Hand-over after the visit to the regional blood and tissue service.

Their culture laboratories still count stained cells by eye. They want a benchtop cell viability analyzer: load the cups, walk away, and let it draw each sample, mix in the dye, show it to a camera and wash itself. Their own PC does the counting, over a nine-pin serial link and IEEE 1394. They buy by tender, and other laboratories use the same specification, so plan on 400 a year.

- Twelve cups at a time, of the 4 mL kind in use: body 13.5 mm, flange 17 mm, 38 mm high. It draws 2 mL in one go, and repeats a 0.5 mL dye dose within 2%.
- Used cups carry live cells, so nobody should pick them out by hand. Liquid waste: at least 0.75 L between emptyings, and no overflow.
- Reagents come in a carton 109 mm square, with four 150 mL bottles 104 mm high.
- Space: 410 mm wide, 500 deep without plugs, 500 high. One side has 300 mm free; on the other a neighbour stands close. One person carries it: 13 kg dry at most.
- People lean on things: 50 N wherever a hand rests. Moving parts within reach may press on a finger with 15 N at most.
- 100 to 240 V, 65 W at most, C14 inlet. IEC 61010-1, with salt solution and disinfectant about.
- The tender gives points if their own technician gets the cover off with one screwdriver, and if wear parts come in sizes that several suppliers make.

The tender will go at about €25,000, so our works cost must stay under €5,000. We are a sheet-metal and machine shop with a moulder nearby. The tooling money covers plain two-part moulds without slides, and one fitter builds each instrument alone.

## Design

**Twelve cups within 410 mm**

A straight row of twelve cups at a 20 mm pitch is 237 long (11 × 20 + 17) and must travel 220 past a needle. That makes 457, against 410 allowed in width; front to rear it would fill nearly all of the 500 depth. A fixed rack of several rows needs a needle with two more axes. A turning disc needs one motor, so I take a disc 162 across that stands out at the front. Its twelve pockets lie on a 70 radius, 36 apart, which leaves room for fingers.

The pockets are open at the rim, so a used cup can leave sideways. A fixed ring under the disc keeps the cups in. Just past the needle this ring has a gap, where a curved ejector wipes each cup out as the disc turns on. The cup drops into a stainless tray of 0.37 L. Twelve cups, taken as cylinders 17 × 38, fill 0.10 L, so they fit even when heaped loosely. A gripper would be another axis for the same job.

A flat NEMA 17 motor of 0.14 N m drives the disc through a 3:1 belt, rated at 0.2 N m while turning. Starting about 0.4 kg to 90°/s in 0.1 s takes only 0.02 N m (½ × 0.4 × 0.081² × 15.7). The rest wipes cups, with about 2.6 N at their circle. One station is 50 full steps.

**A hand on the disc**

50 N at the rim is 4.05 N m. The two 608 bearings stand 14.8 apart between centres, so each takes 274 N, against a static rating of about 1.3 kN. The 8 mm spindle of 303 stainless has a flat for set screws. There its section modulus is 46 mm³, and the stress is 88 MPa against a yield of at least 190.

The spindle stands 78 ahead of the front feet. A bearing block on the 2 mm pan alone would bend the pan there, so the bulkhead sends a tongue forward and the block is screwed to both.

**Liquids on one side, mains on the other**

A bulkhead runs from front to rear. Bottles and waste stand on the door side, and the supply and control board on the other. Electronics under a wet floor would lie below every leak, so that layout loses.

The flow cell has to stand with the camera on the dry side. A leak tray lies under it, and a splash cover stands over the supply, which is raised 8 above the pan. The inlet's tabs have a rubber boot whose wires leave downward.

**Measured volumes**

A peristaltic pump's dose drifts as its tube wears, so I use a glass syringe. With a 7.3 bore and 60 stroke it draws 2.51 mL. A full motor step moves 0.42 µL (0.01 × 41.9 mm²), while 2% of the dye dose is 10 µL. One eight-port rotary valve serves four reagents, waste, flow cell, needle and air; separate valves would mean eight coils and many more joints.

Relief valves open at 2 bar, which is 8.4 N on the plunger. I allow 35 N with friction. The Tr8 × 2 screw gives 80 N for 0.085 N m (80 × 0.002 / (2π × 0.3)), from a motor of 0.26 N m. The valve's plug should need about 0.13 N m, an estimate to be tested, and its motor has 0.24 at peak.

**A needle that lets go**

The needle travels 50, from 10 above the disc to about 1 above the cup's floor. It uses the pump's motor, screw and rail type, so 80 N or more could land on a finger. Less current is no safe limit, because screw friction varies. Instead the carriage stands on its nut and is pulled down only by two magnets of about 4 N each and its own weight of 1 N: 9 N in all. A switch at the bottom tells whether the stroke was finished.

Upward the drive's full force remains, about 190 N with the 0.2 N m that the motor has at 1 A (0.2 × 2π × 0.3 / 0.002). A shroud therefore covers the arm, and its screws are reached only from behind.

**The optical line stands up**

Lamp, flow cell, objective and camera make a line 238 long. Lying front to rear in a bay of 251, it would leave 13 for the camera's plug. Upright it fits easily. It hangs on an 8 mm plate on three rubber buffers. A third screw drive moves the objective 4 mm, in microsteps of 0.6 µm (2 / 200 / 16).

**Where tooling money goes**

A fully moulded housing needs large, deep moulds for 400 a year. Cover and door are therefore 1.5 mm 5052 sheet, cut, folded and powder coated; the cover's arched roof is bump-formed on the same brake. Only the front, which wraps round the carousel, is worth a large mould. It is ABS, 3.5 thick. Valve cap, shroud and guard ring are the other three moulds.

All four open in a straight pull. The front's two vertical ledge holes would need slides, so they are drilled in a jig. The chassis is folded 2 mm 5052, the slides are milled from 6061, and the spill and leak trays, like the one under the instrument, are vacuum-formed HDPE.

**Air, wires and hoses**

A 60 mm fan moves 38 m³/h at free flow, which would carry off 65 W with a rise of 5 K. The slots cut that flow, so the real rise must be measured. Most motor and sensor wires are tied to two rods on the dry side. The door has its own earth wire along the hinge, and toothed washers earth the cover.

Hoses pass through grommets and end in Luer elbows at the bottles, with slack so that a bottle is changed outside the bay. Clips anchor the needle's hose and the cell's drain, so that a pull doesn't reach their joints.

**One fitter, one screwdriver**

Pins locate the sheets and clinched nuts hold the threads, so one person can join them. Needle lift, pump and optics are built aside and screwed to the bulkhead. Frame, shelf, carousel drive and front follow. The rear panel comes late, because a straight driver must reach the front's screws from behind. Cover, waste and cup trays, bottles and door are last.

For service the door folds back, four screws come out, and the cover slides off to the rear.

**Check against the brief**

- Size: met, 369 wide over the screw heads, 448 deep over the sockets, 445 high, and on its tray 400, 490 and 447, within 410, 500 and 500. Mass: met by estimate, 11.3 kg dry, and 11.6 with the tray, against 13.
- Free side: met. The open door sweeps 212 beyond the housing. Folded right back it stands 241 behind, and two of the cover's screws face the neighbour, so the instrument must be pulled forward for service.
- Twelve cups of the given size: met, with pockets 14 wide for the 13.5 body, seats 19 for the 17 flange, and 0.8 free below. Drawing 2 mL: met, 2.51 mL. Dye dose, mixing and washing: to be tested.
- Used cups: twelve fit in the tray; ejection is to be tested.
- Waste: met, no sample starts above 0.85 L, which leaves about 0.15 L, or 60 strokes, for the one under way, and the pump won't run without the bottle. The spill tray holds only about 45 mL round the bottle, so a burst bottle drains through the pan. So a loose tray of 400 × 490 comes in the box and stands under the instrument; it isn't in the model. A litre lies 5 deep there (1,000,000 / (400 × 490)), and the rim ends 6.5 above the tray's floor, 1.5 below the cover's edge, so that the cover slides off.
- Reagent pack: met, with 1.5 to each lip of its shelf, and only 3 under the opening's upper edge as it is lifted out.
- 50 N: spindle and bearings hold. On the edge of the folded-back door it gives 121 MPa at the bend (50 × 235 / 97 mm³), against a typical yield of 193, which is the thinnest margin worked out here. A hand at the door's corner strains one end of the bend more; that must be worked out before release, and the bend stiffened if it yields. Cover, mouldings, disc, shield and the chassis under the spindle are to be tested. So is tipping: the centre of mass must lie 72 behind the front feet (50 × 159 / 111), and 124 ahead of the rear ones for a hand on the folded-back door (50 × 276 / 111); otherwise the feet must move.
- 15 N on a finger: to be tested. The syringe's drive can give about 190 N, and with snaps alone its shield would pull off by hand, so two screws hold it and only a tool frees it. From above, with the valve cap off, the plunger's button stays 84 below the shield's edge (366 − 282). A test finger is 80 long, which leaves only 4, so this reach has to be tested. Elsewhere 9 N under the needle arm and 6 N at a pocket (0.38 / 0.063), both to be tested, as is reach under the shroud. On the needle's 1.5 mm² end 9 N may still pierce skin, so if a test finger enters the gap of 12 above the disc, the shroud must reach lower.
- C14 inlet and both PC links: met, their sockets are in the rear panel. Mains range: not shown until the supply's data sheet confirms 100 to 240 V. 65 W and IEC 61010-1: to be tested. Salt solution and disinfectant: open, since the chassis sheets, reagent shelf included, and most milled parts are bare aluminium with stainless screws; they need a coating, masked where the sheets earth each other.
- Cover off with one screwdriver: met, four screws.
- Wear parts: met for motors, rails, bearings, belt, fittings, hose and needle; to be checked with suppliers for the syringe; missed for valve and flow cell, whose mountings are special. A needle glued in could be replaced only together with our arm, so a screw clamps it in the arm's slit end, and bought 1.6 mm tube, cut and bent to its shape, can replace it. Pressed with 100 N, it holds 30 N (2 × 100 × 0.15), against 9 N in the stroke. We ask the buyer whether a special valve and cell cost points.
- Two-part moulds: met. One fitter: to be tested on the first build.
- 400 a year and €5,000: not costed; a priced parts list, moulds included, is due before release. Folded sheet, four moulds and one type of screw drive used three times serve them.

The clear syringe shield is PETG. Acrylic must not be wiped with alcohol; someone will, and it may crack. The PETG has still to be tested with their disinfectants.

design.py (build123d, millimetres) builds the pieces and their assembly, and ends with product, the parts list, where each made piece names the folder of its shop programs. Its other words: bodies: what moves as one, the first standing still; joins: how the copies of a body hold; joints: a tree, each at 0 in the pose drawn; stops: copies that meet at the end of a range; couples: gears, screws, belts and cables; cables: drawn only; order: each copy with the way it comes from, and how far; show: about six seconds of the product at work; yearly: how many are made in a year; spec: the ratings, loads, sizes and flows of such a product; drives: what moves each axis; tools: tool points with their payload; unit: two parts of one bought reducer or screw. Part 1 of 5:

FILE: design.py
import functools
import math
from bisect import bisect
from collections import Counter, defaultdict
from itertools import accumulate

from build123d import *


# Cover and door
HALF, SKIRT, EAVES, RIDGE = 181, 8, 410, 445
SKIN, SKIN_BEND = 1.5, 2
EDGE_BREAK = 0.2  # on the cut edges of cover, door, rear panel and pan that a hand meets; brushed on after folding
SEAM_X, SEAM_Z, SEAM_R, SEAM_GAP = 289, 175, 900, 0.8
DOOR_BACK, DOOR_LOW, DOOR_HIGH, DOOR_GAP = 51, 56, 317, 1.2
COVER_SCREW_Z, COVER_SCREWS = 15, {-1: (51, 188), 1: (109, 226)}
LATCH_X, LATCH_Z, LATCH_FACE, LATCH_CUT, LATCH_THROW = 201, 139, (46, 27), (40, 23), 6
LATCH_GRIP = 1.8  # from the latch's face to its barbs: the door with both coats of powder, and room to snap
KEEPER_X, KEEPER_LOW, KEEPER_HIGH = 232, 130, 164
HINGE_L, HINGE_LEAF, HINGE_T, HINGE_KNUCKLE, HINGE_ROLL, HINGE_HOLE, HINGE_PITCH = 240, 20, 1.2, 5.2, 20, 12.5, 60
HINGE_Y, HINGE_GAP, DOOR_SWING = 152, 1, 180  # the hinge lies on the rear panel, so that the door folds right back behind the housing
DOOR_STOP, DOOR_STOP_OUT = (10, 5), 25.5  # rubber bumpers, and how far they stand from the hinge's pin

# Front. Rows: height, foremost x, crown of the face, fullness of the corners, share of the recess, rise of the inner skin
# The ledge falls 3 degrees toward the chin, since the mould shuts on it in the slot and the window
WALL, ROOF_FALL, FOOT_DRAFT, CREASE = 3.5, 4, 0.6, (3.5, 0.7)
COVE = (2.5, 0.15)  # the crease is rounded inside too, with a radius of over half the wall
FRONT_ROWS = [(-12, 379, 64, 10, 0, 0), (10, 379, 64, 10, 0, 0.5), (21, 379, 64, 10, 0, 1), (24, 379, 64, 10, 0, 1), (25, 384, 59, 12, 0, 1), (27, 389, 58, 13, 0, 0.7),
              (40, 394, 56, 14, 0, 0), (56, 396, 53, 14, 0, -0.2), (66, 396, 52, 14, 0, -0.8), (67, 396, 51, 14, 0.14, -1), (71, 396, 50, 14, 0.8, -1), (72, 396, 50, 14, 0.94, -1),
              (73, 396, 50, 14, 1, -1), (86, 396, 48, 14, 1, -0.3), (150, 394, 41, 14, 1, 0), (220, 384, 34, 14, 1, 0), (290, 367, 26, 14, 1, 0), (350, 345, 19, 14, 1, 0), (410, 316, 12, 14, 1, 0), (452, 293, 9, 14, 1, 0)]
STATIONS = (0, 12, 23, 33, 43, 52, 60, 67, 73, 78, 83, 88, 93, 99, 106, 115, 127, 140, 152, 162, 169, 174, 177.5, 179.7, 180.7, 181)
RECESS_X, RECESS_R, RECESS_LEAN, CHEEK_BLEND = 281, 84, 70, 26
POD_HALF, POD_WALL, POD_GAP, POD_CROWN, POD_EDGE = 55, 2.5, 1, 13, 11
CAP, SHROUD = (367, 444, 326), (132, 200, 320)  # underside, top, nose
POD_STUD_Y, POD_SEAT, POD_PAD, POD_BOSS = 44, 285, 3, 10
BALL_D, BALL_NECK, BALL_COLLAR, BALL_REACH = 6, 4, 1.5, 8.5  # the cap snaps on with ball studs
CATCH_HOLE, CATCH_FLANGE, CATCH_T, CATCH_BARB = 9, 13, 1.5, 0.6  # the rubber catches of these studs
ACCESS_D = 10  # the shroud guards the lift, and is screwed from behind through holes of this size
INSERT_HOLE, INSERT_DRAFT, INSERT_L, INSERT_BOSS = 5.7, 0.6, 8, 11  # M4 heat-set inserts, 6.3 over the knurls; the hole is 5.6 at their middle
LIGHT_Y, LIGHT_Z, LIGHT_PITCH, LIGHT_D = -140, 148, 16, 3
LIGHT_BOARD_X, LIGHT_BOARD_SCREWS, LIGHT_BOARD_PILOT, PIPE_GRIP = 346, 60, 2.35, 0.09
PILLARS = {40: (135, 375), 70: (150, 75)}  # length: y, z
WINDOW_HALF, WINDOW_LOW, EJECT_Y, EJECT_HIGH, VALVE_WINDOW = 22.6, 60, (-34, 67), 129, (34.5, 369, 435)

# Chassis
SHEET, BEND_R, FLANGE, FLANGE_HOLE = 2, 2, 20, 13
SETBACK = SHEET + BEND_R
INSIDE = HALF - SKIN
FOOT_D, FOOT_H = 20, 6
DECK = FOOT_H + SHEET
REAR_X, FRAME_X, BULKHEAD_Y, BULKHEAD_TOP = 0.5, 256, 28.5, 430
REAR_IN, FRAME_IN, WET_Y = REAR_X + SHEET, FRAME_X - SHEET, BULKHEAD_Y + SHEET
SHELF_Z, SHELF_Y, SHELF_LIP, SHELF_GROMMET = 185, (34, 150), 12, (215, 70)
ROD_D, RODS = 10, [(-160, 385), (-160, 112), (160, 385)]
BUNDLE_D, BUNDLE_LEANS, TIE_X = 18, (-35, 35), (90, 135)  # the cables lie along the two rods of the dry side
PILOT_D, PILOT_L, PILOT_PLAY, DRAIN_D, BUMPER = 4, 6, 0.1, 8, (10, 3)
FRAME_WINDOW, FRAME_ARCH = (25, 118), (8, 136, 90)  # half width and sill; sides and head
TONGUE = [(268, 86), (276, 62), (308, 62), (314, 31), (358, 31)]  # the upper edge of the bulkhead, where it reaches through the arch and carries the spindle block
TRAY_T, TRAY_DRAFT, TRAY_CORNER, TRAY_EDGE = 1.4, 3, 12, 4
SPILL_TRAY, SPILL_TRAY_AT, LEAK_TRAY, LEAK_TRAY_AT = (97, 135, 46), (72, 104.5, DECK), (114, 62, 25), (133, -24, DECK)
SPIGOT_D, SPIGOT_H, SPIGOT_EDGE, SPIGOT_HOLE, SPIGOT_PITCH = 24, 5, 2.5, 25.5, 70  # the spill tray's two spigots stand in holes of the pan
CUP_TRAY, CUP_TRAY_AT, THIN = (84, 97, 48), (266, 83, DECK), 1  # length, width between the ends, height
GRIP_T, GRIP_X, GRIP_W, GRIP_ROOT, GRIP_H, GRIP_REACH, FINGER_HOLE = 2, -39, 32, 60, 92, 40, 22
SPLASH_X, SPLASH_Y, SPLASH_TOP, SPLASH_FOOT, SPLASH_T = (78, 220), (-165, -58), 58, (106, 194), 1.5

# Carousel
CAROUSEL_X, POCKETS, POCKET_R, POCKET_W, POCKET_SEAT, PARKED = 360, 12, 70, 14, 19, 5
DISC_D, DISC_Z, DISC_T, DISC_RIM, DISC_FLAT, SEAT_H = 162, 109, 11, 4, 56, 5
SEAT_EDGE = 1  # each seat's mouth is eased with a chamfer
RING_D, RING_Z, RING_H = 162, 89, 19
RING_WALL, RING_DRAFT, GUARD_COLLAR = 3.4, 0.6, (9.5, 14.5, 79)
FLOOR_Z, FLOOR_T, FLOOR_NOSE, FLOOR_LEAN, FLOOR_RIM, FLOOR_DAM = 73, 2.5, ((18, 57), (-16, 86)), 3, 77.2, 76.8  # the drip floor under the carousel
GUARD_PILLAR, GUARD_PILLARS, LEDGE_HOLE = 40, [(6, -54), (6, 54), (-50, -3)], 11  # from the spindle
HOOK_AT, HOOK_R, HOOK_T, HOOK_BEVEL = (17, 26), 81.6, 4, (2, 5)  # the ejector's arc meets each pocket's flank at 70 degrees, so that no cup wedges
HOOK_Y, GAP_Y, DROP_Y = 3, 1.4, 20  # where the ejector begins, the ring ends and the floor ends
SIGHT_Y, SIGHT_Z = -4, 90  # above this height the ring ends earlier, so that the cup sensor looks along the pocket
GAP_LEAN, ROOT_R, BOSS_ROOT_R = 3.5, 1.5, 0.6  # the ring's end leans, since the mould shuts beside it; ring, ejector and bosses are rounded into the floor
KNOB_D, KNOB_RIM, KNOB_H = 24, 2, 7
KNOB_STUD, KNOB_RELIEF = 13, (4.6, 2)  # M6
HUB_Z, HUB_STEM, HUB_FLANGE, HUB_FLANGE_T, HUB_PILOT, HUB_PILOT_H, HUB_PIN_R = 80, 16, 36, 6, 12, 6, 13
SPINDLE_D, SPINDLE_SEAT, SPINDLE_COLLAR, SPINDLE_TOP, SPINDLE_FLAT = 8, 8.005, 11, 91, 0.5  # seats 8 k5
BEARING_D, BEARING_W, BLOCK_H, BLOCK_FLOOR, BLOCK_RELIEF, BLOCK_EAR, END_PLAY = 22, 7, 25, 3, 17, 19, 0.2  # 608
DRIVE_T, DRIVE_TURN, BELT_TEETH, PULLEY_TEETH, BELT_SPAN, DRIVE_PILLAR = 3, 225, 140, (20, 60), 99.18, 30  # GT2
DRIVE_Z = DECK + BLOCK_H
PULLEY_Z = DRIVE_Z + DRIVE_T + 1
INDEX_Z, INDEX_D, INDEX_T, INDEX_H, HOME_PILLAR = 54, 58, 1.5, 7.5, 12
INDEX_HOLE, INDEX_CODE = 2, (6.5, 0.7)  # the first pocket's pair of holes, and what each further pair adds, in degrees

# The three screw axes share motor, rail and shelf. Sizes from the screw's axis
NEMA, NEMA_HOLES, NEMA_PILOT, NEMA_SHAFT, MOTOR_L, FLAT_MOTOR_L = 42.3, 31, 22, 5, 34, 20  # NEMA 17
LEAD, SCREW_D, NUT_FLANGE, NUT_T, NUT_BARREL, NUT_BORE, NUT_L, NUT_HOLES = 2, 8, 22, 3.5, 10.2, 10.5, 15, 16  # Tr8 x 2
PLATE_Y, RAIL_X, RAIL_PITCH, RAIL_H, RAIL_SEAT, RAIL_W = 22.5, -26, 20, 10, 3, 9  # size 9 rail
BLOCK_W, BLOCK_HOLES, SHORT_BLOCK, LONG_BLOCK = 20, 15, (28.9, 10), (39.9, 16)  # length, and pitch of the holes along it
BANK_L, BANK_PROUD, SHELF_BANKS, HOLDER_BANKS, PLATE_CBORE = 6, 1.7, (-19, -1), 24, (8, 3.6)  # rails, shelves and holders are banked on pairs of pins
SHELF_BACK, SHELF_NOSE, SHELF_T, SHELF_SCREWS = -24, 29, 8, (-8, 6)
CARRIAGE_H, CARRIAGE_WEB, CARRIAGE_BOSS, VANE_TIP, VANE_T, SHOULDER_H, SHOULDER_RELIEF = 16, 5.5, 12.5, -58, 2, 7.5, 5.2
SWITCH_X, SWITCH_HOLES, SWITCH_PAD, SWITCH_BEAM = -68, 13, 4, 6.5
PLATE_BACK, PLATE_NOSE, OPTIC_NOSE, STOP_X, STOP_D, STOP_L = -76, 13, 60, -42.5, 4, 16
OPTIC_X, BUFFER, OPTIC_T = 44, 15, 8
# place of the screw, plate (low, high, thickness), carriage (middle, height, block), travel, shelf, side of the motor, screw length, rail (middle, length), switches
AXES = {"Pump": dict(x=240, y=0, plate=(191, 345, 6), z=282, height=22, block=LONG_BLOCK, travel=(-60, 0), shelf=335, side=1, screw=130, rail=(253.5, 105), switches=(290,)),
        "Lift": dict(x=220, y=0, plate=(95, 190, 6), z=175.5, height=CARRIAGE_H, block=SHORT_BLOCK, travel=(-50, 0), shelf=103, side=-1, screw=85, rail=(150, 80), switches=(120, 180)),
        "Focus": dict(x=82, y=BULKHEAD_Y - BUFFER - OPTIC_T - PLATE_Y, plate=(88, 300, OPTIC_T), z=194, height=CARRIAGE_H, block=SHORT_BLOCK, travel=(-2, 2), shelf=224,
                      side=1, screw=45, rail=(179, 80), switches=(203,))}
PUMP, LIFT, FOCUS = AXES.values()
PLATE_SCREWS = {"Pump": [(-62, 215), (-62, 330), (2, 215), (2, 312)], "Lift": [(-66, 105), (-45, 150), (2, 125), (2, 176)], "Focus": [(-57, 240), (10, 105), (10, 290)]}

FACE_W, FACE_T, FACE_LOW, FACE_HIGH, FACE_SCREW_Y = 40, 12, 190, 422, 14
SLOT_W, SLOT_LOW, SLOT_HIGH, FACE_CBORE = 11, 209, 289, (3, 4)
SYRINGE_X, BARREL_D, BARREL_BORE, BARREL_LOW, BUTTON_T, PIN_D, PIN_Z = 297, 10, 7.3, 287, 6, 8, 277
SHIELD_T, SHIELD_NOSE, SHIELD_LOW, SHIELD_HIGH, SHIELD_NOTCH = 2, 313, 202, 366, 238
SHIELD_EDGE, SHIELD_PILLAR, SHIELD_SCREWS = 5, 30, [(-12.5, 225), (12.5, 345)]  # two screws on pillars, since a hand could pull the shield off its snaps
SHIELD_PIN_X, SHIELD_PIN_Z, SHIELD_PLAY, SHIELD_ARM, SHIELD_BARB, SHIELD_BARB_BACK = 273.5, (252, 352), 0.2, (16, 3), 0.6, 55
PUMP_FOOT_Z, PUMP_NOSE, PIN_SEAT, VALVE_STEM = 196, 27, (7, 14), (7, 14)
VALVE_Z, VALVE_D, VALVE_L, VALVE_SCREW_R, PORTS, PORT_D, FITTING_L = 398, 36, 24, 14, 8, 6.35, 9  # ports 1/4-28 UNF
FACE_BACK = RECESS_X - FACE_T

# Sipper
SIPPER_X = CAROUSEL_X - POCKET_R
NEEDLE_D, NEEDLE_BORE, NEEDLE_TIP, NEEDLE_TOP, NEEDLE_BEND, NEEDLE_TAIL = 1.6, 0.8, 130, 182, 3, 15
NEEDLE_HOLE, ARM_W, ARM_Z, ARM_ROOT = 1.6, 12, (-4, 3), 25
NEEDLE_CLAMP, NEEDLE_SLIT = (4, 9), (10, 1)  # from the needle forward to the clamp's screw and the arm's end; the slit's reach behind the needle, and its width
SLEEVE_GRIP, CLIP_W = 6, 3  # how far the sleeve lies on needle and tube, and the width of its clips
ANCHOR_AT, ANCHOR_LUG = (261, 11), (257, 278, 17)  # the middle of the clip that holds the tube to the arm; rear, front and edge of its lug
P_CLIP_D, P_CLIP_W, P_CLIP_T, P_CLIP_SCREW, P_CLIP_END, P_CLIP_LEGS = 3, 10, 1.2, 9.5, 14.5, 2.6
# The lift's carriage stands on its nut, and only two magnets pull it down: with its weight, about 9 N on whatever lies under arm or needle
MAGNET_D, MAGNET_H, MAGNET_PROUD, MAGNET_X, LIFT_BORE = 4, 4, 2, 9.2, 12
NUT_PLATE_T, GUIDE_D, GUIDE_L, GUIDE_Y, GUIDE_PLAY = 2, 4, 70, -17, 0.4  # a fork on a guide rod keeps the nut from turning

# Optics
OPTIC = (FOCUS["x"] + OPTIC_X, FOCUS["y"])
TUBE_D, TUBE_BORE, TUBE_LOW, HOLDER_W, HOLDER_T, CAMERA_HOLDER_Z, LAMP_HOLDER_Z, HOLDER_SCREWS = 22, 18, 198, 32, 16, 248, 112, 20
TUBE_COLLAR_D, LAMP_COLLAR_D, LIGHT_TRAP = 30, 25, 23.5
C_MOUNT, C_PITCH, C_RELIEF, CAMERA_Z, CAMERA_W, CAMERA_L = 25.4, 0.794, (24.2, 1.5), 266, 44, 66  # C-mount, 1 in x 32; at this height the objective magnifies 6.8 times
RMS, RMS_PITCH, OBJECTIVE_L = 20.32, 0.706, 38  # RMS objective thread, 0.8 in x 36
LAMP_Z, LAMP_L, LAMP_BORE, LAMP_SCREWS, LENS_D, LENS_SEAT = 96, 30, 8, 15, 12, 3
STAGE_Z, STAGE_T, STAGE_L, STAGE_FRONT, CELL, PAD_T, PAD_SQUEEZE, CLAMP_SCREWS = 135.5, 15, 44, 15, (34, 12.5, 3.5), 2, 0.3, (32, 21)
STAGE_TOP, STAGE_SCREW_Z = STAGE_Z + STAGE_T / 2, 132
CELL_Z = STAGE_TOP - CELL[2] - PAD_T + PAD_SQUEEZE

# Electrics and bottles
BOARD_T, STANDOFF = 1.6, 8
CONTROL_BOARD, CONTROL_AT, CONTROL_HOLES = (124, 170), (-108, 215), (114, 160)
BAY_BOARD, BAY_AT, BAY_HOLES = (120, 30), (90, 308), 110
LIGHT_BOARD, LIGHT_BOARD_EDGE, LAMP_BOARD, LAMP_BOARD_EDGE = (32, 70), 9, (24, 38), 12
INLET_AT, INLET_CUT, EARTH_AT, SERIAL_AT, FIREWIRE_AT, SOCKET_SCREWS = (-15, 48), (27.5, 47.5), (-48, 40), (-75, 108), (-125, 108), 25  # IEC 60320 C14, DE-9
SOCKET_CUT, SOCKET_FLANGE = (20.5, 11.4), 1  # DE-9, mounted from outside
BOND_AT, DOOR_BOND_AT = (REAR_X, HINGE_Y - 14, 278), (REAR_X, HINGE_Y + 16, 218)
FAN_AT, FAN, FAN_T, FAN_HOLES = (-100, 350), 60, 25, 50
SUPPLY_AT, SUPPLY, SUPPLY_HOLES, SUPPLY_Z = (150, -112), (129, 97, 30), (105, 77), DECK + STANDOFF
GROMMET_D, FRAME_GROMMETS, BULKHEAD_GROMMETS = 25, [(68, VALVE_Z), (-110, 110)], [(120, 80), (185, 385)]
DETECTOR_X, DETECTOR_Z = (45, 75, 105, 135), 350
CUP_SENSOR_Z, CUP_SENSOR_Y, CUP_SENSOR_L = 98, (-18, -8), 21
LEVEL_AT, BOTTLE_SENSOR_AT, LEVEL_SCREWS = (60, 91), (60, 74), 29
RELIEF_AT, NEEDLE_RELIEF_AT, RELIEF, RELIEF_H, RELIEF_SCREWS = (222, 360), (85, 320), (28, 24, 12), 32, 20
PACK_AT, BOTTLE_D, BOTTLE_H, BOTTLE_PITCH = (128, 92), 52, 104, 53
DRAIN_ANCHOR_Z, DRAIN_LOOP, WASTE_LOOP_Y = 120, (25, 95, 150), 42  # the cell's drain is clipped to the bulkhead; the far corners of the waste lines' slack
WASTE, WASTE_H, WASTE_NECK_Y, WASTE_CAP_D, WASTE_PORTS = (88, 126, 97), 112, 36, 38, [(-11.5, -4), (-5.5, 9), (5.5, 9), (11.5, -4)]

X, Y, Z = Vector(1, 0, 0), Vector(0, 1, 0), Vector(0, 0, 1)
LOW = (Align.CENTER, Align.CENTER, Align.MIN)
HIGH = (Align.CENTER, Align.CENTER, Align.MAX)
PITCH = {3: 0.5, 4: 0.7, 5: 0.8, 6: 1}
CLEAR = {3: 3.4, 4: 4.5}
CLINCH_HOLE = {3: 4.2, 4: 5.4}
DOWEL_D, DOWEL_L, DOWEL_GRIP = 3, 10, 0.03  # the hole of a pressed pin is reamed this much under its size


def on(points, way):
    """Places whose z points along way."""
    return [Plane(Vector(p), z_dir=way).location for p in points]


def drill(points, way, d, depth):
    """Holes into a face that looks along way."""
    with Locations(*on(points, way)):
        Cylinder(d / 2, depth, align=HIGH, mode=Mode.SUBTRACT)


def tap(points, way, d, depth):
    """Blind threads, drilled three pitches deeper."""
    drill(points, way, d, depth)
    drill(points, way, d - PITCH[d], depth + 3 * PITCH[d])


def grid(dx, dy, z=0):
    return [(sx * dx / 2, sy * dy / 2, z) for sx in (-1, 1) for sy in (-1, 1)]


def slab(x0, x1, y0, y1, z0, z1, mode=Mode.ADD):
    with Locations(((x0 + x1) / 2, (y0 + y1) / 2, (z0 + z1) / 2)):
        Box(abs(x1 - x0), abs(y1 - y0), abs(z1 - z0), mode=mode)


def turned(*profile):
    """A solid of revolution about z, from its corners (diameter, z)."""
    with BuildPart(mode=Mode.PRIVATE) as part:
        with BuildSketch(Plane.XZ):
            with BuildLine():
                Polyline(*[(d / 2, z) for d, z in dict.fromkeys(profile)], close=True)
            make_face()
        revolve(axis=Axis.Z)
    return part.part


def outline(*corners):
    """A face from its corners (u, v) or (u, v, radius)."""
    with BuildSketch(mode=Mode.PRIVATE) as sketch:
        with BuildLine():
            Polyline(*[c[:2] for c in corners], close=True)
        make_face()
        for corner in corners:
            if len(corner) > 2:
                fillet(sketch.vertices().sort_by_distance((*corner[:2], 0))[0], corner[2])
    return sketch.sketch


def flange(start, end, out, rise, height, t=SHEET, r=BEND_R):
    """A bend and its leg. start and end lie on the web's edge, on the face away from which the leg rises."""
    start, end = Vector(start), Vector(end)
    with BuildPart(mode=Mode.PRIVATE) as leg:
        with BuildSketch(Plane(start, x_dir=out, z_dir=out.cross(rise))):
            with BuildLine():
                RadiusArc((0, 0), (r + t, r + t), -r - t)
                Polyline((r + t, r + t), (r + t, height), (r, height), (r, r + t))
                RadiusArc((r, r + t), (0, t), r)
                Line((0, t), (0, 0))
            make_face()
        extrude(amount=(end - start).length, dir=(end - start).normalized())
    return leg.part


def break_edges(sheet, t, size, where=lambda middle: True):
    """Chamfers both sides of a sheet's cut edges. With a size of 0 the sheet stays as the laser leaves it."""
    if size:
        sides = sheet.faces().filter_by(lambda face: 2 * face.area > 1.1 * t * sum(edge.length for edge in face.edges()))
        shared = Counter(edge for face in sides for edge in face.edges())
        chamfer([edge for edge, count in shared.items() if count == 1 and where(edge @ 0.5)], size)


# ---- Skin


def seam_x(z, back=0):
    """Where the seam, or an arc that far behind it, stands at a height."""
    return SEAM_X - SEAM_R + math.sqrt((SEAM_R - back) ** 2 - (z - SEAM_Z) ** 2)


def behind_seam(back=0):
    return Solid.make_cylinder(SEAM_R - back, 600, Plane((SEAM_X - SEAM_R, -300, SEAM_Z), -X, Y))


def soft_min(a, b, blend):
    return min(a, b) - blend / 2 * math.log(1 + math.exp(-2 * abs(a - b) / blend))


def recess_x(y):
    """The recess in plan: flat behind the pump, round about the carousel, then leaning out."""
    lean = math.radians(RECESS_LEAN)
    on_arc = min(abs(y), RECESS_R * math.sin(lean))
    x = CAROUSEL_X - math.sqrt(RECESS_R ** 2 - on_arc ** 2) + (abs(y) - on_arc) * math.tan(lean)
    return -soft_min(-x, -RECESS_X, 3)


def front_point(y, row):
    """A point of the front's outer skin."""
    z, nose, crown, full, share, _ = row
    side, across = seam_x(z), min(abs(y) / HALF, 1)
    x = side + (nose - side - crown * across ** 2) * (1 - across ** full) ** 0.45
    x += share * (soft_min(x, recess_x(y), min(CHEEK_BLEND, max(x - RECESS_X, 4) * 0.45)) - x)
    return Vector(x, y * (1 - 0.02 * (x - side) / HALF * across ** 8), z)


def between(a, b, f):
    return tuple(u + f * (v - u) for u, v in zip(a, b))


@functools.cache
def front_rows():
    """The table with its corners rounded, at steps that are short where the outline turns."""
    rows = FRONT_ROWS
    for _ in range(4):
        rows = [rows[0], *(between(a, b, f) for a, b in zip(rows, rows[1:]) for f in (0.25, 0.75)), rows[-1]]
    spine = [front_point(0, r) + X * front_point(160, r).X / 2 for r in rows]
    steps = [4.5 + min(max(r[0] - 74, 0) / 7, 16) + max(16 - r[0], 0) / 3 + 7 * math.sin(math.pi * r[4]) for r in rows]
    run = [0, *accumulate((b - a).length / step for a, b, step in zip(spine, spine[1:], steps))]
    count = round(run[-1])
    spots = [(min(bisect(run, s := run[-1] * k / count), len(run) - 1), s) for k in range(count + 1)]
    return [between(rows[i - 1], rows[i], (s - run[i - 1]) / (run[i] - run[i - 1])) for i, s in spots]


def face_x(y, z):
    """How far forward the front's skin stands at a place."""
    a, b = next((a, b) for a, b in zip(front_rows(), front_rows()[1:]) if b[0] >= z)
    return front_point(y, between(a, b, (z - a[0]) / (b[0] - a[0]))).X


@functools.cache
def front_body(wall=0.0):
    """The front as one solid that reaches behind the seam; with a wall, the room inside it."""
    back, sections = 226 - wall, []
    for row in front_rows():
        half = [front_point(y, row) for y in STATIONS]
        half += [half[-1] + Vector(-1, 0.02, 0) * step * (half[-1].X - back + 6) for step in (0.17, 0.5, 1)]
        line = [Vector(p.X, -p.Y, p.Z) for p in half[:0:-1]] + half
        runs = [(b - a).normalized() for a, b in zip(line, line[1:])]
        line = [p + Z.cross(a + b).normalized() * wall + Z * wall * row[5] for p, a, b in zip(line, runs[:1] + runs, runs + runs[-1:])]
        sections.append(Wire([Edge.make_spline(line, parameters=list(range(len(line)))), Edge.make_line(line[-1], line[0])]))
    fall, wide = math.radians(ROOF_FALL), HALF + 10
    top = RIDGE + (seam_x(RIDGE) - back) * math.tan(fall) - wall
    radius = arch_radius() + 12 - wall
    edge = top - radius + math.sqrt(radius ** 2 - wide ** 2)
    with BuildPart(mode=Mode.PRIVATE) as roof:
        with BuildSketch(Plane.YZ.offset(back)):
            with BuildLine():
                ThreePointArc((-wide, edge), (0, top), (wide, edge))
                Polyline((wide, edge), (wide, -40), (-wide, -40), (-wide, edge))
            make_face()
        extrude(amount=220, dir=(math.cos(fall), 0, -math.sin(fall)))
    return (Solid.make_loft(sections) & roof.part.solid()).solid()


def arch_radius():
    return (HALF ** 2 + (RIDGE - EAVES) ** 2) / (2 * (RIDGE - EAVES))


def housing_outline(inset, low, side=None):
    """The section of the housing, that far inside the cover's outer face."""
    side = side or HALF - inset
    eaves = RIDGE - arch_radius() + math.sqrt((arch_radius() - inset) ** 2 - side ** 2)
    with BuildSketch(mode=Mode.PRIVATE) as section:
        with BuildLine():
            Polyline((-side, eaves), (-side, low), (side, low), (side, eaves))
            ThreePointArc((side, eaves), (0, RIDGE - inset), (-side, eaves))
        make_face()
        fillet(section.vertices().group_by(Axis.Y)[-1], max(SKIN_BEND + SKIN - inset, SKIN_BEND))
    return section.sketch


def door_outline(gap, rear=0):
    """The door's opening in the side, made smaller by a gap."""
    low, high, back = DOOR_LOW + gap, DOOR_HIGH - gap, DOOR_BACK + gap
    with BuildSketch(mode=Mode.PRIVATE) as opening:
        with BuildLine():
            Polyline((seam_x(high, back), high), (rear, high), (rear, low), (seam_x(low, back), low))
            ThreePointArc((seam_x(low, back), low), (SEAM_X - back, SEAM_Z), (seam_x(high, back), high))
        make_face()
    return opening.sketch


HINGE_AT = Vector(REAR_X - HINGE_KNUCKLE / 2, HINGE_Y, (DOOR_LOW + DOOR_HIGH) / 2)
# The holes of the two leaves are staggered, so that the screws' heads pass each other
HINGE_SCREWS, DOOR_SCREWS = ([(REAR_X - HINGE_T, HINGE_Y - side * HINGE_HOLE, HINGE_AT.Z + (k + side / 4) * HINGE_PITCH) for k in (-1.5, -0.5, 0.5, 1.5)] for side in (1, -1))
DOOR_STOPS = [(REAR_X, HINGE_Y - DOOR_STOP_OUT, HINGE_AT.Z + k * HINGE_PITCH) for k in (-1.5, -0.5, 0.5, 1.5)]


def cover_screws(side, y=HALF):
    return [(x, side * y, COVER_SCREW_Z) for x in COVER_SCREWS[side]]


def make_cover(edge_break=EDGE_BREAK):
    with BuildPart(mode=Mode.PRIVATE) as housing:
        with BuildSketch(Plane.YZ):
            add(housing_outline(0, SKIRT))
        extrude(amount=SEAM_X + 1)
        add(behind_seam(), mode=Mode.INTERSECT)
    sides_and_roof = housing.faces().filter_by(lambda face: abs(face.normal_at().X) < 0.1).sort_by(Axis.Z)[1:]
    with BuildPart() as cover:
        add(Solid.thicken(Shell(sides_and_roof), -SKIN))
        with BuildSketch(Plane.XZ.offset(-HALF)):
            add(door_outline(0))
        extrude(amount=SKIN, mode=Mode.SUBTRACT)
        break_edges(cover, SKIN, edge_break, lambda p: p.X < seam_x(p.Z, FLANGE))
        if edge_break:  # the seam's outer edge, from skirt to skirt; its inner one lies on the front
            seam = housing.faces().sort_by(Axis.X)[-1]
            outer = [edge @ 0.5 for edge in seam.edges().sort_by(Axis.Z)[1:]]
            fillet([cover.edges().sort_by_distance(middle)[0] for middle in outer], edge_break)
        for side in COVER_SCREWS:
            drill(cover_screws(side), Y * side, CLEAR[4], SKIN)
    return cover.part


def make_door(edge_break=EDGE_BREAK):
    heel, low, high = REAR_X + SKIN + SKIN_BEND, DOOR_LOW + DOOR_GAP, DOOR_HIGH - DOOR_GAP
    with BuildPart() as door:
        with BuildSketch(Plane.XZ.offset(-HALF)):
            add(door_outline(DOOR_GAP, heel))
            fillet(vertices().sort_by(Axis.X)[-2:], 1)
        extrude(amount=SKIN)
        add(flange((heel, HALF, low), (heel, HALF, high), -X, -Y, HALF - HINGE_Y - HINGE_GAP, SKIN, SKIN_BEND))  # it turns the rear corner, and carries the hinge
        break_edges(door, SKIN, edge_break)
        with BuildSketch(Plane.XZ.offset(-HALF)):
            with Locations((LATCH_X, LATCH_Z)):
                Rectangle(*LATCH_CUT)
        extrude(amount=SKIN, mode=Mode.SUBTRACT)
        drill(moved(DOOR_SCREWS, X * HINGE_T), -X, CLINCH_HOLE[3], SKIN)
        drill([DOOR_BOND_AT], -X, 4, SKIN)
    return door.part


def cone(points, d, length, draft=0.75, mode=Mode.ADD):
    """Bosses and cored holes that widen forward (or narrow, for a negative draft)."""
    with Locations(*on(points, X)):
        Cone(d / 2, d / 2 + length * math.tan(math.radians(draft)), length, align=LOW, mode=mode)


PAD_X = POD_SEAT - BALL_COLLAR - CATCH_T


def pod_seats(pod, x=None):
    """The ends of a pod's bosses: the cap's leave room for studs and catches, the shroud's stand on the front's pads."""
    return [(x or (POD_SEAT if pod == CAP else PAD_X), side * POD_STUD_Y, (pod[0] + pod[1]) / 2) for side in (-1, 1)]


def pad_seats(back=0):
    return [p for pod in (CAP, SHROUD) for p in pod_seats(pod, PAD_X - back)]


def pillar_seats(length, x=None):
    return [(FRAME_X + length if x is None else x, side * PILLARS[length][0], PILLARS[length][1]) for side in (-1, 1)]


def light_board_seats(x=LIGHT_BOARD_X):
    return [(x, LIGHT_Y, LIGHT_Z + side * LIGHT_BOARD_SCREWS / 2) for side in (-1, 1)]


LIGHTS = [(face_x(LIGHT_Y, z), LIGHT_Y, z) for z in (LIGHT_Z - LIGHT_PITCH, LIGHT_Z, LIGHT_Z + LIGHT_PITCH)]


def front_parting():
    """What lies behind the front's rim; the recess reaches back past the seam."""
    return behind_seam(-SEAM_GAP) - Solid.make_box(100, 240, 470, Plane((FRAME_X + 4, -120, -40)))


def under_front():
    """What lies under the front's lower edge, which falls a little toward the chin."""
    return Solid.make_box(400, 500, 100, Plane((200, 250, SKIRT + 1.6), z_dir=(-math.tan(math.radians(FOOT_DRAFT)), 0, -1), x_dir=(1, 0, -math.tan(math.radians(FOOT_DRAFT)))))


def crease_blend(body, size, run_out):
    """What rounds the crease between face and roof, on the front's body or on the room inside it; its ends stand run_out off the two faces."""
    skin, roof = body.faces().sort_by(SortBy.AREA)[-1], body.faces().sort_by(Axis.Z)[-1]
    crease, sections = roof.edges().sort_by(SortBy.LENGTH)[-1], []
    for k in range(1, 60):
        at = crease @ (k / 60)
        out, up = skin.normal_at(at), roof.normal_at(at)
        down, back = (out * out.dot(up) - up).normalized() * size, (up * out.dot(up) - out).normalized() * size
        a, b, c = at + down * 1.3 + out * run_out, at + back * 1.3 + up * run_out, at + (out + up) * 3
        sections.append(Wire([Edge.make_spline([a, at + (down + back) * 0.33, b], parameters=[0, 1, 2]), Edge.make_line(b, c), Edge.make_line(c, a)]))
    return Solid.make_loft(sections)


@functools.cache
def front_outside():
    """The skin with its softened crease, and the seats of cap and shroud."""
    with BuildPart() as outside:
        add(front_body())
        add(crease_blend(front_body(), *CREASE), mode=Mode.SUBTRACT)
        cone(pad_seats(), CATCH_FLANGE + 1, 20, 1, Mode.SUBTRACT)
    return outside.part


@functools.cache
def front_room():
    """The room inside the front, less its bosses."""
    with BuildPart() as room:
        add(front_body(WALL))
        add(crease_blend(front_body(WALL), *COVE), mode=Mode.SUBTRACT)
        cone(pad_seats(POD_PAD), CATCH_FLANGE + 7, 20, 1, Mode.SUBTRACT)
        for length in PILLARS:
            cone(pillar_seats(length), INSERT_BOSS, 45, mode=Mode.SUBTRACT)
        cone(light_board_seats(), 6, 30, mode=Mode.SUBTRACT)
    return room.part


@functools.cache
def front_openings():
    """Windows and cored holes, all drawn toward the rear."""
    (half, sill, head), (near, far) = VALVE_WINDOW, EJECT_Y
    with BuildPart() as openings:
        with BuildSketch(Plane.YZ.offset(RECESS_X - 10)):
            add(outline((near, WINDOW_LOW), (far, WINDOW_LOW), (far, EJECT_HIGH, 4), (WINDOW_HALF, EJECT_HIGH, 4), (WINDOW_HALF, sill, 3), (half, sill, 4), (half, head, 8),
                        (-half, head, 8), (-half, sill, 4), (-WINDOW_HALF, sill, 3), (-WINDOW_HALF, EJECT_HIGH, 4), (near, EJECT_HIGH, 4)))
        extrude(amount=62, taper=0.75)
        with Locations((CAROUSEL_X, 0, 0)):  # the ledge reaches to the cups' track
            Cylinder(POCKET_R + 1, 2 * EJECT_HIGH + 20, mode=Mode.SUBTRACT)
        with BuildSketch(Plane.XY.offset(WINDOW_LOW + 1)):  # the spindle passes along this slot as the front goes on, and the guard ring's floor covers it
            add(outline((RECESS_X, -10.5), (CAROUSEL_X + 6, -5.5, 5), (CAROUSEL_X + 6, 5.5, 5), (RECESS_X, 10.5)))
        extrude(amount=20)
        for length in PILLARS:
            for x, y, z in pillar_seats(length):
                cone([(x - 0.5, y, z)], INSERT_HOLE, face_x(y, z) - x - WALL - 1, -INSERT_DRAFT)
        for x, y, z in light_board_seats():
            cone([(x - 1, y, z)], LIGHT_BOARD_PILOT, face_x(y, z) - x - WALL, -0.6)
        for x, y, z in LIGHTS:
            add(Solid.make_cylinder((LIGHT_D - PIPE_GRIP) / 2, 15, Plane((x - 10, y, z), z_dir=X)))
        for pod, d in ((CAP, CATCH_HOLE), (SHROUD, CLEAR[4])):
            with Locations(*on(pod_seats(pod, PAD_X - POD_PAD - 1), X)):
                Cylinder(d / 2, POD_PAD + 2, align=LOW)
    return openings.part


def make_front():
    with BuildPart() as front:
        add(front_outside())
        add(front_room(), mode=Mode.SUBTRACT)
        add(front_parting(), mode=Mode.SUBTRACT)
        add(under_front(), mode=Mode.SUBTRACT)
        add(front_openings(), mode=Mode.SUBTRACT)
        drill([(CAROUSEL_X + x, y, RING_Z) for x, y in GUARD_PILLARS[:2]], Z, LEDGE_HOLE, RING_Z - WINDOW_LOW)  # for two of the guard ring's pillars
    return front.part


@functools.cache
def behind_pod(pod):
    """All that lies behind the rim of cap or shroud, which follows the recess."""
    sections = []
    for z in (pod[0] - 30, pod[0], (pod[0] + pod[1]) / 2, pod[1], pod[1] + 30):
        line = [Vector(face_x(y, min(z, RIDGE)) + POD_GAP, y, z) for y in range(-70, 71, 7)]
        box = [line[-1], Vector(240, 70, z), Vector(240, -70, z), line[0]]
        sections.append(Wire([Edge.make_spline(line, parameters=list(range(len(line)))), *(Edge.make_line(a, b) for a, b in zip(box, box[1:]))]))
    return Solid.make_loft(sections)


@functools.cache
def pod_body(pod, wall=0.0):
    """Cap or shroud as one solid that reaches into the recess wall; with a wall, the room inside it."""
    low, high, nose = pod
    back, half, lean, corner = RECESS_X - 15, POD_HALF - wall, math.tan(math.radians(2)), nose - POD_CROWN - wall
    with BuildPart(mode=Mode.PRIVATE) as body:
        with BuildSketch(Plane.XY.offset(low - 5)) as plan:
            with BuildLine():
                wide = half + lean * (corner - back)
                Polyline((corner, -half), (back, -wide), (back, wide), (corner, half))
                ThreePointArc((corner, half), (nose - wall, 0), (corner, -half))
            make_face()
            fillet(plan.vertices().group_by(Axis.X)[-1], POD_EDGE + 1 - wall)
        extrude(amount=high - low + 10)
        split(bisect_by=Plane((RECESS_X, 0, high - wall), z_dir=(lean, 0, 1)), keep=Keep.BOTTOM)
        split(bisect_by=Plane((nose, 0, low), z_dir=(-1.5 * lean, 0, 1)), keep=Keep.TOP)
        fillet(body.faces().sort_by(Axis.Z)[-1].edges().filter_by(lambda e: e.center().X > back + 1), POD_EDGE - wall)
    return body.part


def pod_shell(pod):
    with BuildPart() as shell:
        add(pod_body(pod))
        add(pod_body(pod, POD_WALL), mode=Mode.SUBTRACT)
        add(behind_pod(pod), mode=Mode.SUBTRACT)
        with BuildPart():  # two bosses for inserts
            cone(pod_seats(pod), POD_BOSS, 45, 0.6)
            add(pod_body(pod, POD_WALL / 2), mode=Mode.INTERSECT)
        with BuildPart(mode=Mode.SUBTRACT):  # cored to the wall, so that the face doesn't sink
            cone(pod_seats(pod), INSERT_HOLE, 45, -INSERT_DRAFT)
            add(pod_body(pod, POD_WALL), mode=Mode.INTERSECT)
    return shell.part


def make_valve_cap():
    return pod_shell(CAP)


def make_sipper_shroud():
    return pod_shell(SHROUD)


def make_syringe_shield():
    half = FACE_W / 2
    with BuildPart() as shield:
        with BuildSketch(Plane.XY.offset(SHIELD_LOW)):
            for inset, mode in ((0, Mode.ADD), (SHIELD_T, Mode.SUBTRACT)):
                back, nose, wide, edge = FACE_BACK - inset, SHIELD_NOSE - inset, half + SHIELD_T - inset, SHIELD_EDGE - inset
                add(outline((back, -wide), (nose, -wide, edge), (nose, wide, edge), (back, wide)), mode=mode)
        extrude(amount=SHIELD_HIGH - SHIELD_LOW)
        slab(FACE_BACK, RECESS_X + 4, -30, 30, SHIELD_LOW, SHIELD_NOTCH, Mode.SUBTRACT)
        drill(shield_screws(SHIELD_NOSE), X, CLEAR[4], SHIELD_T)
        with BuildSketch(Plane.XZ):  # it slides onto four pins, and a barbed arm snaps behind each
            floor, mouth, (arm, wide), barb = -DOWEL_D / 2 - SHIELD_PLAY, FACE_BACK - SHIELD_PIN_X, SHIELD_ARM, SHIELD_PLAY + SHIELD_BARB
            peak = SHIELD_PLAY - DOWEL_D / 2
            with Locations(*[(SHIELD_PIN_X, z - SHIELD_PLAY / 2) for z in SHIELD_PIN_Z]):
                with Locations((mouth, 0)):
                    SlotCenterToCenter(-2 * mouth, DOWEL_D + SHIELD_PLAY)
            with Locations(*[(SHIELD_PIN_X, z + floor) for z in SHIELD_PIN_Z]):
                with Locations((0, SHIELD_T / 2), (0, -wide - SHIELD_T / 2)):
                    SlotOverall(2 * arm, SHIELD_T)
                Polygon((mouth, 0), (peak + barb / math.tan(math.radians(SHIELD_BARB_BACK)), 0), (peak, barb), align=None, mode=Mode.SUBTRACT)
        extrude(amount=half + SHIELD_T, both=True, mode=Mode.SUBTRACT)
    return shield.part


def shield_pins(side, y):
    return [(SHIELD_PIN_X, side * y, z) for z in SHIELD_PIN_Z]


def shield_screws(x):
    return [(x, y, z) for y, z in SHIELD_SCREWS]


# ---- Chassis

EDGE = INSIDE - SETBACK
FLANGE_END = EDGE - 1.5
BULKHEAD_HOLE_Y, FRAME_HOLE_Y = WET_Y - FLANGE_HOLE, BULKHEAD_Y + FLANGE_HOLE
# Seats of the screw heads. Each screw goes through two sheets into a clinch nut
REAR_FOOT = [(REAR_X + FLANGE_HOLE, y, FOOT_H) for y in (-150, -20, 150)]
FRAME_FOOT = [(FRAME_X - FLANGE_HOLE, y, FOOT_H) for y in (-150, -20, 155)]
BULKHEAD_FOOT = [(x, BULKHEAD_HOLE_Y, FOOT_H) for x in (40, 128, 216, 268, 302)]
BULKHEAD_REAR = [(REAR_X, BULKHEAD_HOLE_Y, z) for z in (50, 160, 310, 405)]
BULKHEAD_FRONT = [(FRAME_X, FRAME_HOLE_Y, z) for z in (135, 250, 365)]
SHELF_REAR, SHELF_FRONT = ([(x, y, SHELF_Z + FLANGE_HOLE) for y in (70, 112)] for x in (REAR_X, FRAME_X))
FEET = [(x, side * y, FOOT_H) for x, y in ((35, 150), (282, 138)) for side in (-1, 1)]
SUPPLY_SCREWS = [(SUPPLY_AT[0] + x, SUPPLY_AT[1] + y, FOOT_H) for x, y, _ in grid(*SUPPLY_HOLES)]
CONTROL_POSTS = [(a, b) for a, b, _ in grid(*CONTROL_HOLES)] + [(side * CONTROL_HOLES[0] / 2, 0) for side in (-1, 0, 1)]
BAY_POSTS = [(side * BAY_HOLES / 2, 0) for side in (-1, 1)]
FAN_SCREWS = [(REAR_X, FAN_AT[0] + y, FAN_AT[1] + z) for y, z, _ in grid(FAN_HOLES, FAN_HOLES)]
SERIAL_SEATS, FIREWIRE_SEATS = ([(REAR_X - SOCKET_FLANGE, y + side * SOCKET_SCREWS / 2, z) for side in (-1, 1)] for y, z in (SERIAL_AT, FIREWIRE_AT))
DETECTOR_SEATS = [(x + 9, WET_Y, DETECTOR_Z) for x in DETECTOR_X]
CUP_SENSOR_SEATS = [(FRAME_X, y, CUP_SENSOR_Z) for y in CUP_SENSOR_Y]
WASTE_SENSOR_SEATS = [(x + side * LEVEL_SCREWS / 2, WET_Y, z) for x, z in (LEVEL_AT, BOTTLE_SENSOR_AT) for side in (-1, 1)]
RELIEF_SEATS = [(RELIEF_AT[0] + side * RELIEF_SCREWS / 2, WET_Y, RELIEF_AT[1]) for side in (-1, 1)]
NEEDLE_RELIEF_SEATS = [(FRAME_X, NEEDLE_RELIEF_AT[0] + side * RELIEF_SCREWS / 2, NEEDLE_RELIEF_AT[1]) for side in (-1, 1)]
DRAIN_ANCHOR = Vector(BULKHEAD_GROMMETS[0][0], WET_Y + P_CLIP_D / 2 + P_CLIP_T, DRAIN_ANCHOR_Z)
DRAIN_ANCHOR_SEATS = [(DRAIN_ANCHOR.X - P_CLIP_SCREW, WET_Y, DRAIN_ANCHOR_Z)]
SPLASH_SCREWS = [(x, SPLASH_Y[1] - FLANGE_HOLE, FOOT_H) for x in (125, 175)]
TONGUE_SCREWS = [(x, WET_Y, 20) for x in (334, 352)]
# Pilot pins: in the pan for bulkhead and spindle block, in the bulkhead's flanges for rear panel and front frame
BULKHEAD_PILOTS, BLOCK_PILOT = [(x, BULKHEAD_HOLE_Y, FOOT_H) for x in (84, 285)], (CAROUSEL_X - 17, 8, FOOT_H)
REAR_PILOTS, FRAME_PILOTS = [(REAR_IN + SHEET, BULKHEAD_HOLE_Y, z) for z in (105, 360)], [(FRAME_IN - SHEET, FRAME_HOLE_Y, z) for z in (215, 310)]
DRAINS = [(x, y, FOOT_H) for x, y in ((28, 36), (170, 45), (170, 130), (60, -25), (222, -30), (300, -12))]
SPIGOTS = [(0, side * SPIGOT_PITCH / 2, 0) for side in (-1, 1)]
DRIVE_AT = Location((CAROUSEL_X, 0, 0), (0, 0, DRIVE_TURN))
BLOCK_EARS = [(0, side * BLOCK_EAR) for side in (-1, 1)]
BLOCK_PINS = [(-22, 12), (7, -13)]
DRIVE_PILLARS = [(BELT_SPAN, side * DRIVE_PILLAR) for side in (-1, 1)]


def moved(points, by):
    return [tuple(Vector(p) + by) for p in points]


def carried(place, points):
    """Points of a piece, where they lie once it stands at place."""
    return [tuple((place * Location(p)).position) for p in points]


def level(points, z):
    return [(p[0], p[1], z) for p in points]


def rod_ends(x):
    return [(x, y, z) for y, z in RODS]


def plate_seats(name, y):
    return [(AXES[name]["x"] + u, y, z) for u, z in PLATE_SCREWS[name]]


def control_posts(x):
    return [(x, CONTROL_AT[0] + a, CONTROL_AT[1] + b) for a, b in CONTROL_POSTS]


def bay_posts(y):
    return [(BAY_AT[0] + a, y, BAY_AT[1] + b) for a, b in BAY_POSTS]

def drive_feet(z):
    """The screws of the spindle block and of the drive plate's two pillars."""
    return moved(level(BLOCK_EARS, z), X * CAROUSEL_X) + carried(DRIVE_AT, level(DRIVE_PILLARS, z))


def pilot_slots(points, way, along):
    """Holes for pilot pins, a little longer in the direction that something else sets."""
    with BuildSketch(*[Plane(Vector(p), along, way) for p in points], mode=Mode.PRIVATE) as slots:
        SlotCenterToCenter(2, PILOT_D + PILOT_PLAY)
    return extrude(slots.sketch, amount=PILOT_L, dir=way, mode=Mode.PRIVATE)


def make_base_pan(edge_break=EDGE_BREAK):
    half = [(REAR_X, EDGE, 2), (FRAME_X + 6, EDGE, 2), (FRAME_X + 6, 165, 3), (300, 150, 20), (340, 105, 20), (372, 35, 20)]
    with BuildPart() as pan:
        with BuildSketch(Plane.XY.offset(FOOT_H)):
            add(outline(*[(x, -y, r) for x, y, r in half], *half[::-1]))
        extrude(amount=SHEET)
        for side in (-1, 1):
            add(flange((4, side * EDGE, FOOT_H), (FRAME_X - 4, side * EDGE, FOOT_H), Y * side, Z, 18))
        drill(DRAINS, -Z, DRAIN_D, SHEET)
        drill(moved(SPIGOTS, Vector(SPILL_TRAY_AT)), Z, SPIGOT_HOLE, SHEET)
        break_edges(pan, SHEET, edge_break, lambda p: abs(p.Y) < EDGE + 0.1)  # the flanges lie behind the cover
        for side in (-1, 1):
            drill(cover_screws(side, INSIDE), Y * side, CLINCH_HOLE[4], SHEET)
        drill(REAR_FOOT + FRAME_FOOT + BULKHEAD_FOOT + SPLASH_SCREWS + drive_feet(FOOT_H), -Z, CLEAR[4], SHEET)
        drill(SUPPLY_SCREWS, -Z, CLINCH_HOLE[3], SHEET)
        drill([*BULKHEAD_PILOTS, BLOCK_PILOT], -Z, PILOT_D, SHEET)
    return pan.part


def make_rear_panel(edge_break=EDGE_BREAK):
    with BuildPart() as panel:
        with BuildSketch(Plane.YZ.offset(REAR_X)):
            add(housing_outline(SKIN + 0.3, DECK + SETBACK))
            with Locations((INSIDE, HINGE_AT.Z)):  # the door's flange fills this notch
                RectangleRounded(2 * (INSIDE - HINGE_Y + HINGE_GAP), DOOR_HIGH - DOOR_LOW + 2, 2, mode=Mode.SUBTRACT)
            for k in range(-3, 4):  # fan grille
                with Locations((FAN_AT[0], FAN_AT[1] + 7 * k)):
                    SlotOverall(2 * math.sqrt(27 ** 2 - (7 * k) ** 2), 4, mode=Mode.SUBTRACT)
            with Locations((SUPPLY_AT[1], 55)):  # air inlet, behind the supply
                with GridLocations(8, 0, 11, 1):
                    SlotOverall(45, 4, rotation=90, mode=Mode.SUBTRACT)
        extrude(amount=SHEET)
        add(flange((REAR_X, -FLANGE_END, DECK + SETBACK), (REAR_X, FLANGE_END, DECK + SETBACK), -Z, X, FLANGE))
        break_edges(panel, SHEET, edge_break, lambda p: p.Z > DECK + SETBACK - 0.1)  # the flange lies on the pan
        with BuildSketch(Plane.YZ.offset(REAR_X)):
            with Locations(INLET_AT):
                RectangleRounded(*INLET_CUT, 1)
            with Locations(SERIAL_AT, FIREWIRE_AT):
                RectangleRounded(*SOCKET_CUT, 2)
                SlotCenterToCenter(SOCKET_SCREWS, 3.2)
        extrude(amount=SHEET, mode=Mode.SUBTRACT)
        drill(level(REAR_FOOT, DECK), -Z, CLINCH_HOLE[4], SHEET)
        drill(BULKHEAD_REAR + SHELF_REAR + rod_ends(REAR_X) + FAN_SCREWS, -X, CLEAR[4], SHEET)
        add(pilot_slots(REAR_PILOTS, -X, Z), mode=Mode.SUBTRACT)
        drill(control_posts(REAR_X) + moved(HINGE_SCREWS, X * HINGE_T), -X, CLINCH_HOLE[3], SHEET)
        drill([(REAR_X, *EARTH_AT), BOND_AT], -X, 4, SHEET)
    return panel.part


def make_bulkhead():
    back, nose, low = REAR_IN + SETBACK, FRAME_IN - SETBACK, DECK + SETBACK
    with BuildPart() as bulkhead:
        with BuildSketch(Plane.XZ.offset(-WET_Y)):
            add(outline((back, low, 2), (TONGUE[-1][0], low, 2), *[(x, z, 3) for x, z in TONGUE[::-1]], (nose, TONGUE[0][1], 5), (nose, BULKHEAD_TOP, 2), (back, BULKHEAD_TOP, 2)))
            with Locations(*BULKHEAD_GROMMETS):
                Circle(GROMMET_D / 2, mode=Mode.SUBTRACT)
        extrude(amount=SHEET)
        add(flange((24, WET_Y, low), (312, WET_Y, low), -Z, -Y, FLANGE))
        add(flange((back, WET_Y, 30), (back, WET_Y, 420), -X, -Y, FLANGE))
        add(flange((nose, BULKHEAD_Y, 120), (nose, BULKHEAD_Y, 378), X, Y, FLANGE))
        with BuildSketch(Plane.YZ.offset(FRAME_IN - SHEET)):  # the driver passes here to a screw of the shroud
            with Locations(pod_seats(SHROUD)[1][1:]):
                SlotCenterPoint((ACCESS_D, 0), (0, 0), ACCESS_D)
        extrude(amount=SHEET, mode=Mode.SUBTRACT)
        drill(level(BULKHEAD_FOOT, DECK), -Z, CLINCH_HOLE[4], SHEET)
        drill(level(BULKHEAD_PILOTS[1:], DECK), -Z, PILOT_D + PILOT_PLAY, SHEET)
        add(pilot_slots(BULKHEAD_PILOTS[:1], Z, X), mode=Mode.SUBTRACT)
        drill(moved(BULKHEAD_REAR, X * SHEET), -X, CLINCH_HOLE[4], SHEET)
        drill(moved(BULKHEAD_FRONT, -X * SHEET), X, CLINCH_HOLE[4], SHEET)
        drill(REAR_PILOTS, X, PILOT_D, SHEET)
        drill(FRAME_PILOTS, -X, PILOT_D, SHEET)
        drill([p for name in AXES for p in plate_seats(name, WET_Y)] + TONGUE_SCREWS, Y, CLEAR[4], SHEET)
        drill(bay_posts(WET_Y) + DETECTOR_SEATS + WASTE_SENSOR_SEATS + RELIEF_SEATS, Y, CLINCH_HOLE[3], SHEET)
        drill(DRAIN_ANCHOR_SEATS, Y, CLINCH_HOLE[4], SHEET)
    return bulkhead.part


def make_front_frame():
    side, low, (half, sill), (near, far, head) = EDGE - 0.1, DECK + SETBACK, FRAME_WINDOW, FRAME_ARCH
    with BuildPart() as frame:
        with BuildSketch(Plane.YZ.offset(FRAME_IN)):
            add(housing_outline(6, low, side))
            add(outline((-half, sill, 4), (half, sill, 4), (half, FACE_HIGH + 4, 4), (-half, FACE_HIGH + 4, 4)), mode=Mode.SUBTRACT)  # pump and sipper
            add(outline((near, 0), (far, 0), (far, head, 8), (near, head, 8)), mode=Mode.SUBTRACT)  # the bulkhead's tongue and the cup tray
            with Locations(*FRAME_GROMMETS):
                Circle(GROMMET_D / 2, mode=Mode.SUBTRACT)
        extrude(amount=SHEET)
        for start, end in ((4 - FLANGE_END, near - 2), (far + 2, FLANGE_END - 4)):
            add(flange((FRAME_X, start, low), (FRAME_X, end, low), -Z, -X, FLANGE))
        for way in (-1, 1):
            add(flange((FRAME_X, way * side, 30), (FRAME_X, way * side, 400), Y * way, -X, 16))
        slab(KEEPER_X, FRAME_X - 16, side + BEND_R, side + SETBACK, KEEPER_LOW, KEEPER_HIGH)  # the door shuts against this tongue, and the latch catches behind it
        drill(level(FRAME_FOOT, DECK), -Z, CLINCH_HOLE[4], SHEET)
        drill(BULKHEAD_FRONT + SHELF_FRONT + rod_ends(FRAME_X) + [p for length in PILLARS for p in pillar_seats(length, FRAME_X)], X, CLEAR[4], SHEET)
        drill(CUP_SENSOR_SEATS + NEEDLE_RELIEF_SEATS, X, CLINCH_HOLE[3], SHEET)
        drill(pod_seats(SHROUD, FRAME_X), X, ACCESS_D, SHEET)
        add(pilot_slots(FRAME_PILOTS, X, Z), mode=Mode.SUBTRACT)
    return frame.part


def make_reagent_shelf():
    back, nose, near, far = REAR_IN + SETBACK, FRAME_IN - SETBACK, SHELF_Y[0] + SETBACK, SHELF_Y[1] - SETBACK
    with BuildPart() as shelf:
        slab(back, nose, near, far, SHELF_Z, SHELF_Z + SHEET)
        add(flange((back, 55, SHELF_Z), (back, far - 2, SHELF_Z), -X, Z, FLANGE))
        add(flange((nose, 55, SHELF_Z), (nose, far - 2, SHELF_Z), X, Z, FLANGE))
        add(flange((back + 2, near, SHELF_Z), (nose - 2, near, SHELF_Z), -Y, Z, SHELF_LIP))
        add(flange((back + 2, far, SHELF_Z), (nose - 2, far, SHELF_Z), Y, Z, SHELF_LIP))
        drill(moved(SHELF_REAR, X * SHEET), -X, CLINCH_HOLE[4], SHEET)
        drill(moved(SHELF_FRONT, -X * SHEET), X, CLINCH_HOLE[4], SHEET)
        drill([(*SHELF_GROMMET, SHELF_Z)], -Z, GROMMET_D, SHEET)
    return shelf.part


def make_tie_rod():
    with BuildPart() as rod:
        Cylinder(ROD_D / 2, FRAME_IN - REAR_IN, align=LOW)
        tap([(0, 0, 0)], -Z, 4, 9)
        tap([(0, 0, FRAME_IN - REAR_IN)], Z, 4, 9)
    return rod.part


def tray_body(size, wall=0.0, more=0):
    """A formed tray as one solid; with a wall, the room inside it. Its sides may run on above the rim."""
    length, width, height = size
    inset = wall + (height - wall) * math.tan(math.radians(TRAY_DRAFT))
    with BuildPart(mode=Mode.PRIVATE) as body:
        with BuildSketch(Plane.XY.offset(wall)):
            RectangleRounded(length - 2 * inset, width - 2 * inset, TRAY_CORNER - inset)
        extrude(amount=height + more - wall, taper=-TRAY_DRAFT)
        fillet(body.faces().sort_by(Axis.Z)[0].edges(), TRAY_EDGE - wall)
    return body.part


def spill_body(wall=0.0, more=0):
    """The spill tray's body, with the two spigots under its floor."""
    r, lean = SPIGOT_D / 2 - wall, SPIGOT_H * math.tan(math.radians(TRAY_DRAFT))
    with BuildPart(mode=Mode.PRIVATE) as spigot:
        with BuildSketch(Plane.XZ):
            add(outline((0, wall - SPIGOT_H), (r - lean, wall - SPIGOT_H, SPIGOT_EDGE - wall), (r, wall, 0.5 + wall), (r + 3, wall), (r + 3, wall + 1), (0, wall + 1)))
        revolve(axis=Axis.Z)
    with BuildPart(mode=Mode.PRIVATE) as body:
        add(tray_body(SPILL_TRAY, wall, more))
        with Locations(*SPIGOTS):
            add(spigot.part)
    return body.part


def make_spill_tray():
    """A nest that holds the waste bottle 3 from its sensors, within 2. It stays in the bay when the bottle is emptied."""
    with BuildPart() as tray:
        add(spill_body())
        add(spill_body(TRAY_T), mode=Mode.SUBTRACT)
    return tray.part


def make_leak_tray():
    """It stands under the flow cell and its joints."""
    with BuildPart() as tray:
        add(tray_body(LEAK_TRAY))
        add(tray_body(LEAK_TRAY, TRAY_T), mode=Mode.SUBTRACT)
    return tray.part


def make_cup_tray():
    """The used cups drop straight into it. Its two ends are TIG welded on from outside, with tight seams."""
    length, width, height = CUP_TRAY
    x, y = length / 2 - 2 * THIN, width / 2
    with BuildPart() as tray:
        Box(2 * x, width, THIN, align=LOW)
        for side in (-1, 1):
            add(flange((side * x, -y, 0), (side * x, y, 0), X * side, Z, height, THIN, THIN))
    return tray.part


def tray_end(*top):
    """The outline of an end of the cup tray; top: its corners above the rim."""
    half, height = CUP_TRAY[0] / 2, CUP_TRAY[2]
    return outline((-half, 0, 2 * THIN), (half, 0, 2 * THIN), (half, height), *top, (-half, height))


def make_cup_tray_end():
    with BuildPart() as end:
        with BuildSketch(Plane.XZ.offset(CUP_TRAY[1] / 2)):
            add(tray_end())
        extrude(amount=THIN)
    return end.part


def make_cup_tray_grip():
    """The end toward the door. Its grip stands in the door's opening, above the sill and clear of the soiled rim."""
    wall, height, knee = CUP_TRAY[1] / 2, CUP_TRAY[2], GRIP_H - 2 * GRIP_T
    back, front = GRIP_X - GRIP_W / 2, GRIP_X + GRIP_W / 2
    with BuildPart() as grip:
        with BuildSketch(Plane.XZ.offset(-wall - GRIP_T)):
            add(tray_end((GRIP_X + GRIP_ROOT, height, 20), (front, knee - 8, 8), (front, knee), (back, knee), (back, knee - 8, 10)))
        extrude(amount=GRIP_T)
        add(flange((back, wall, knee), (front, wall, knee), Z, Y, GRIP_REACH, GRIP_T, GRIP_T))
        fillet(grip.edges().filter_by(Axis.Z).group_by(Axis.Y)[-1], GRIP_W / 2 - 2)
        drill([(GRIP_X, wall + GRIP_REACH - GRIP_W / 2, GRIP_H)], Z, FINGER_HOLE, GRIP_T)
    return grip.part
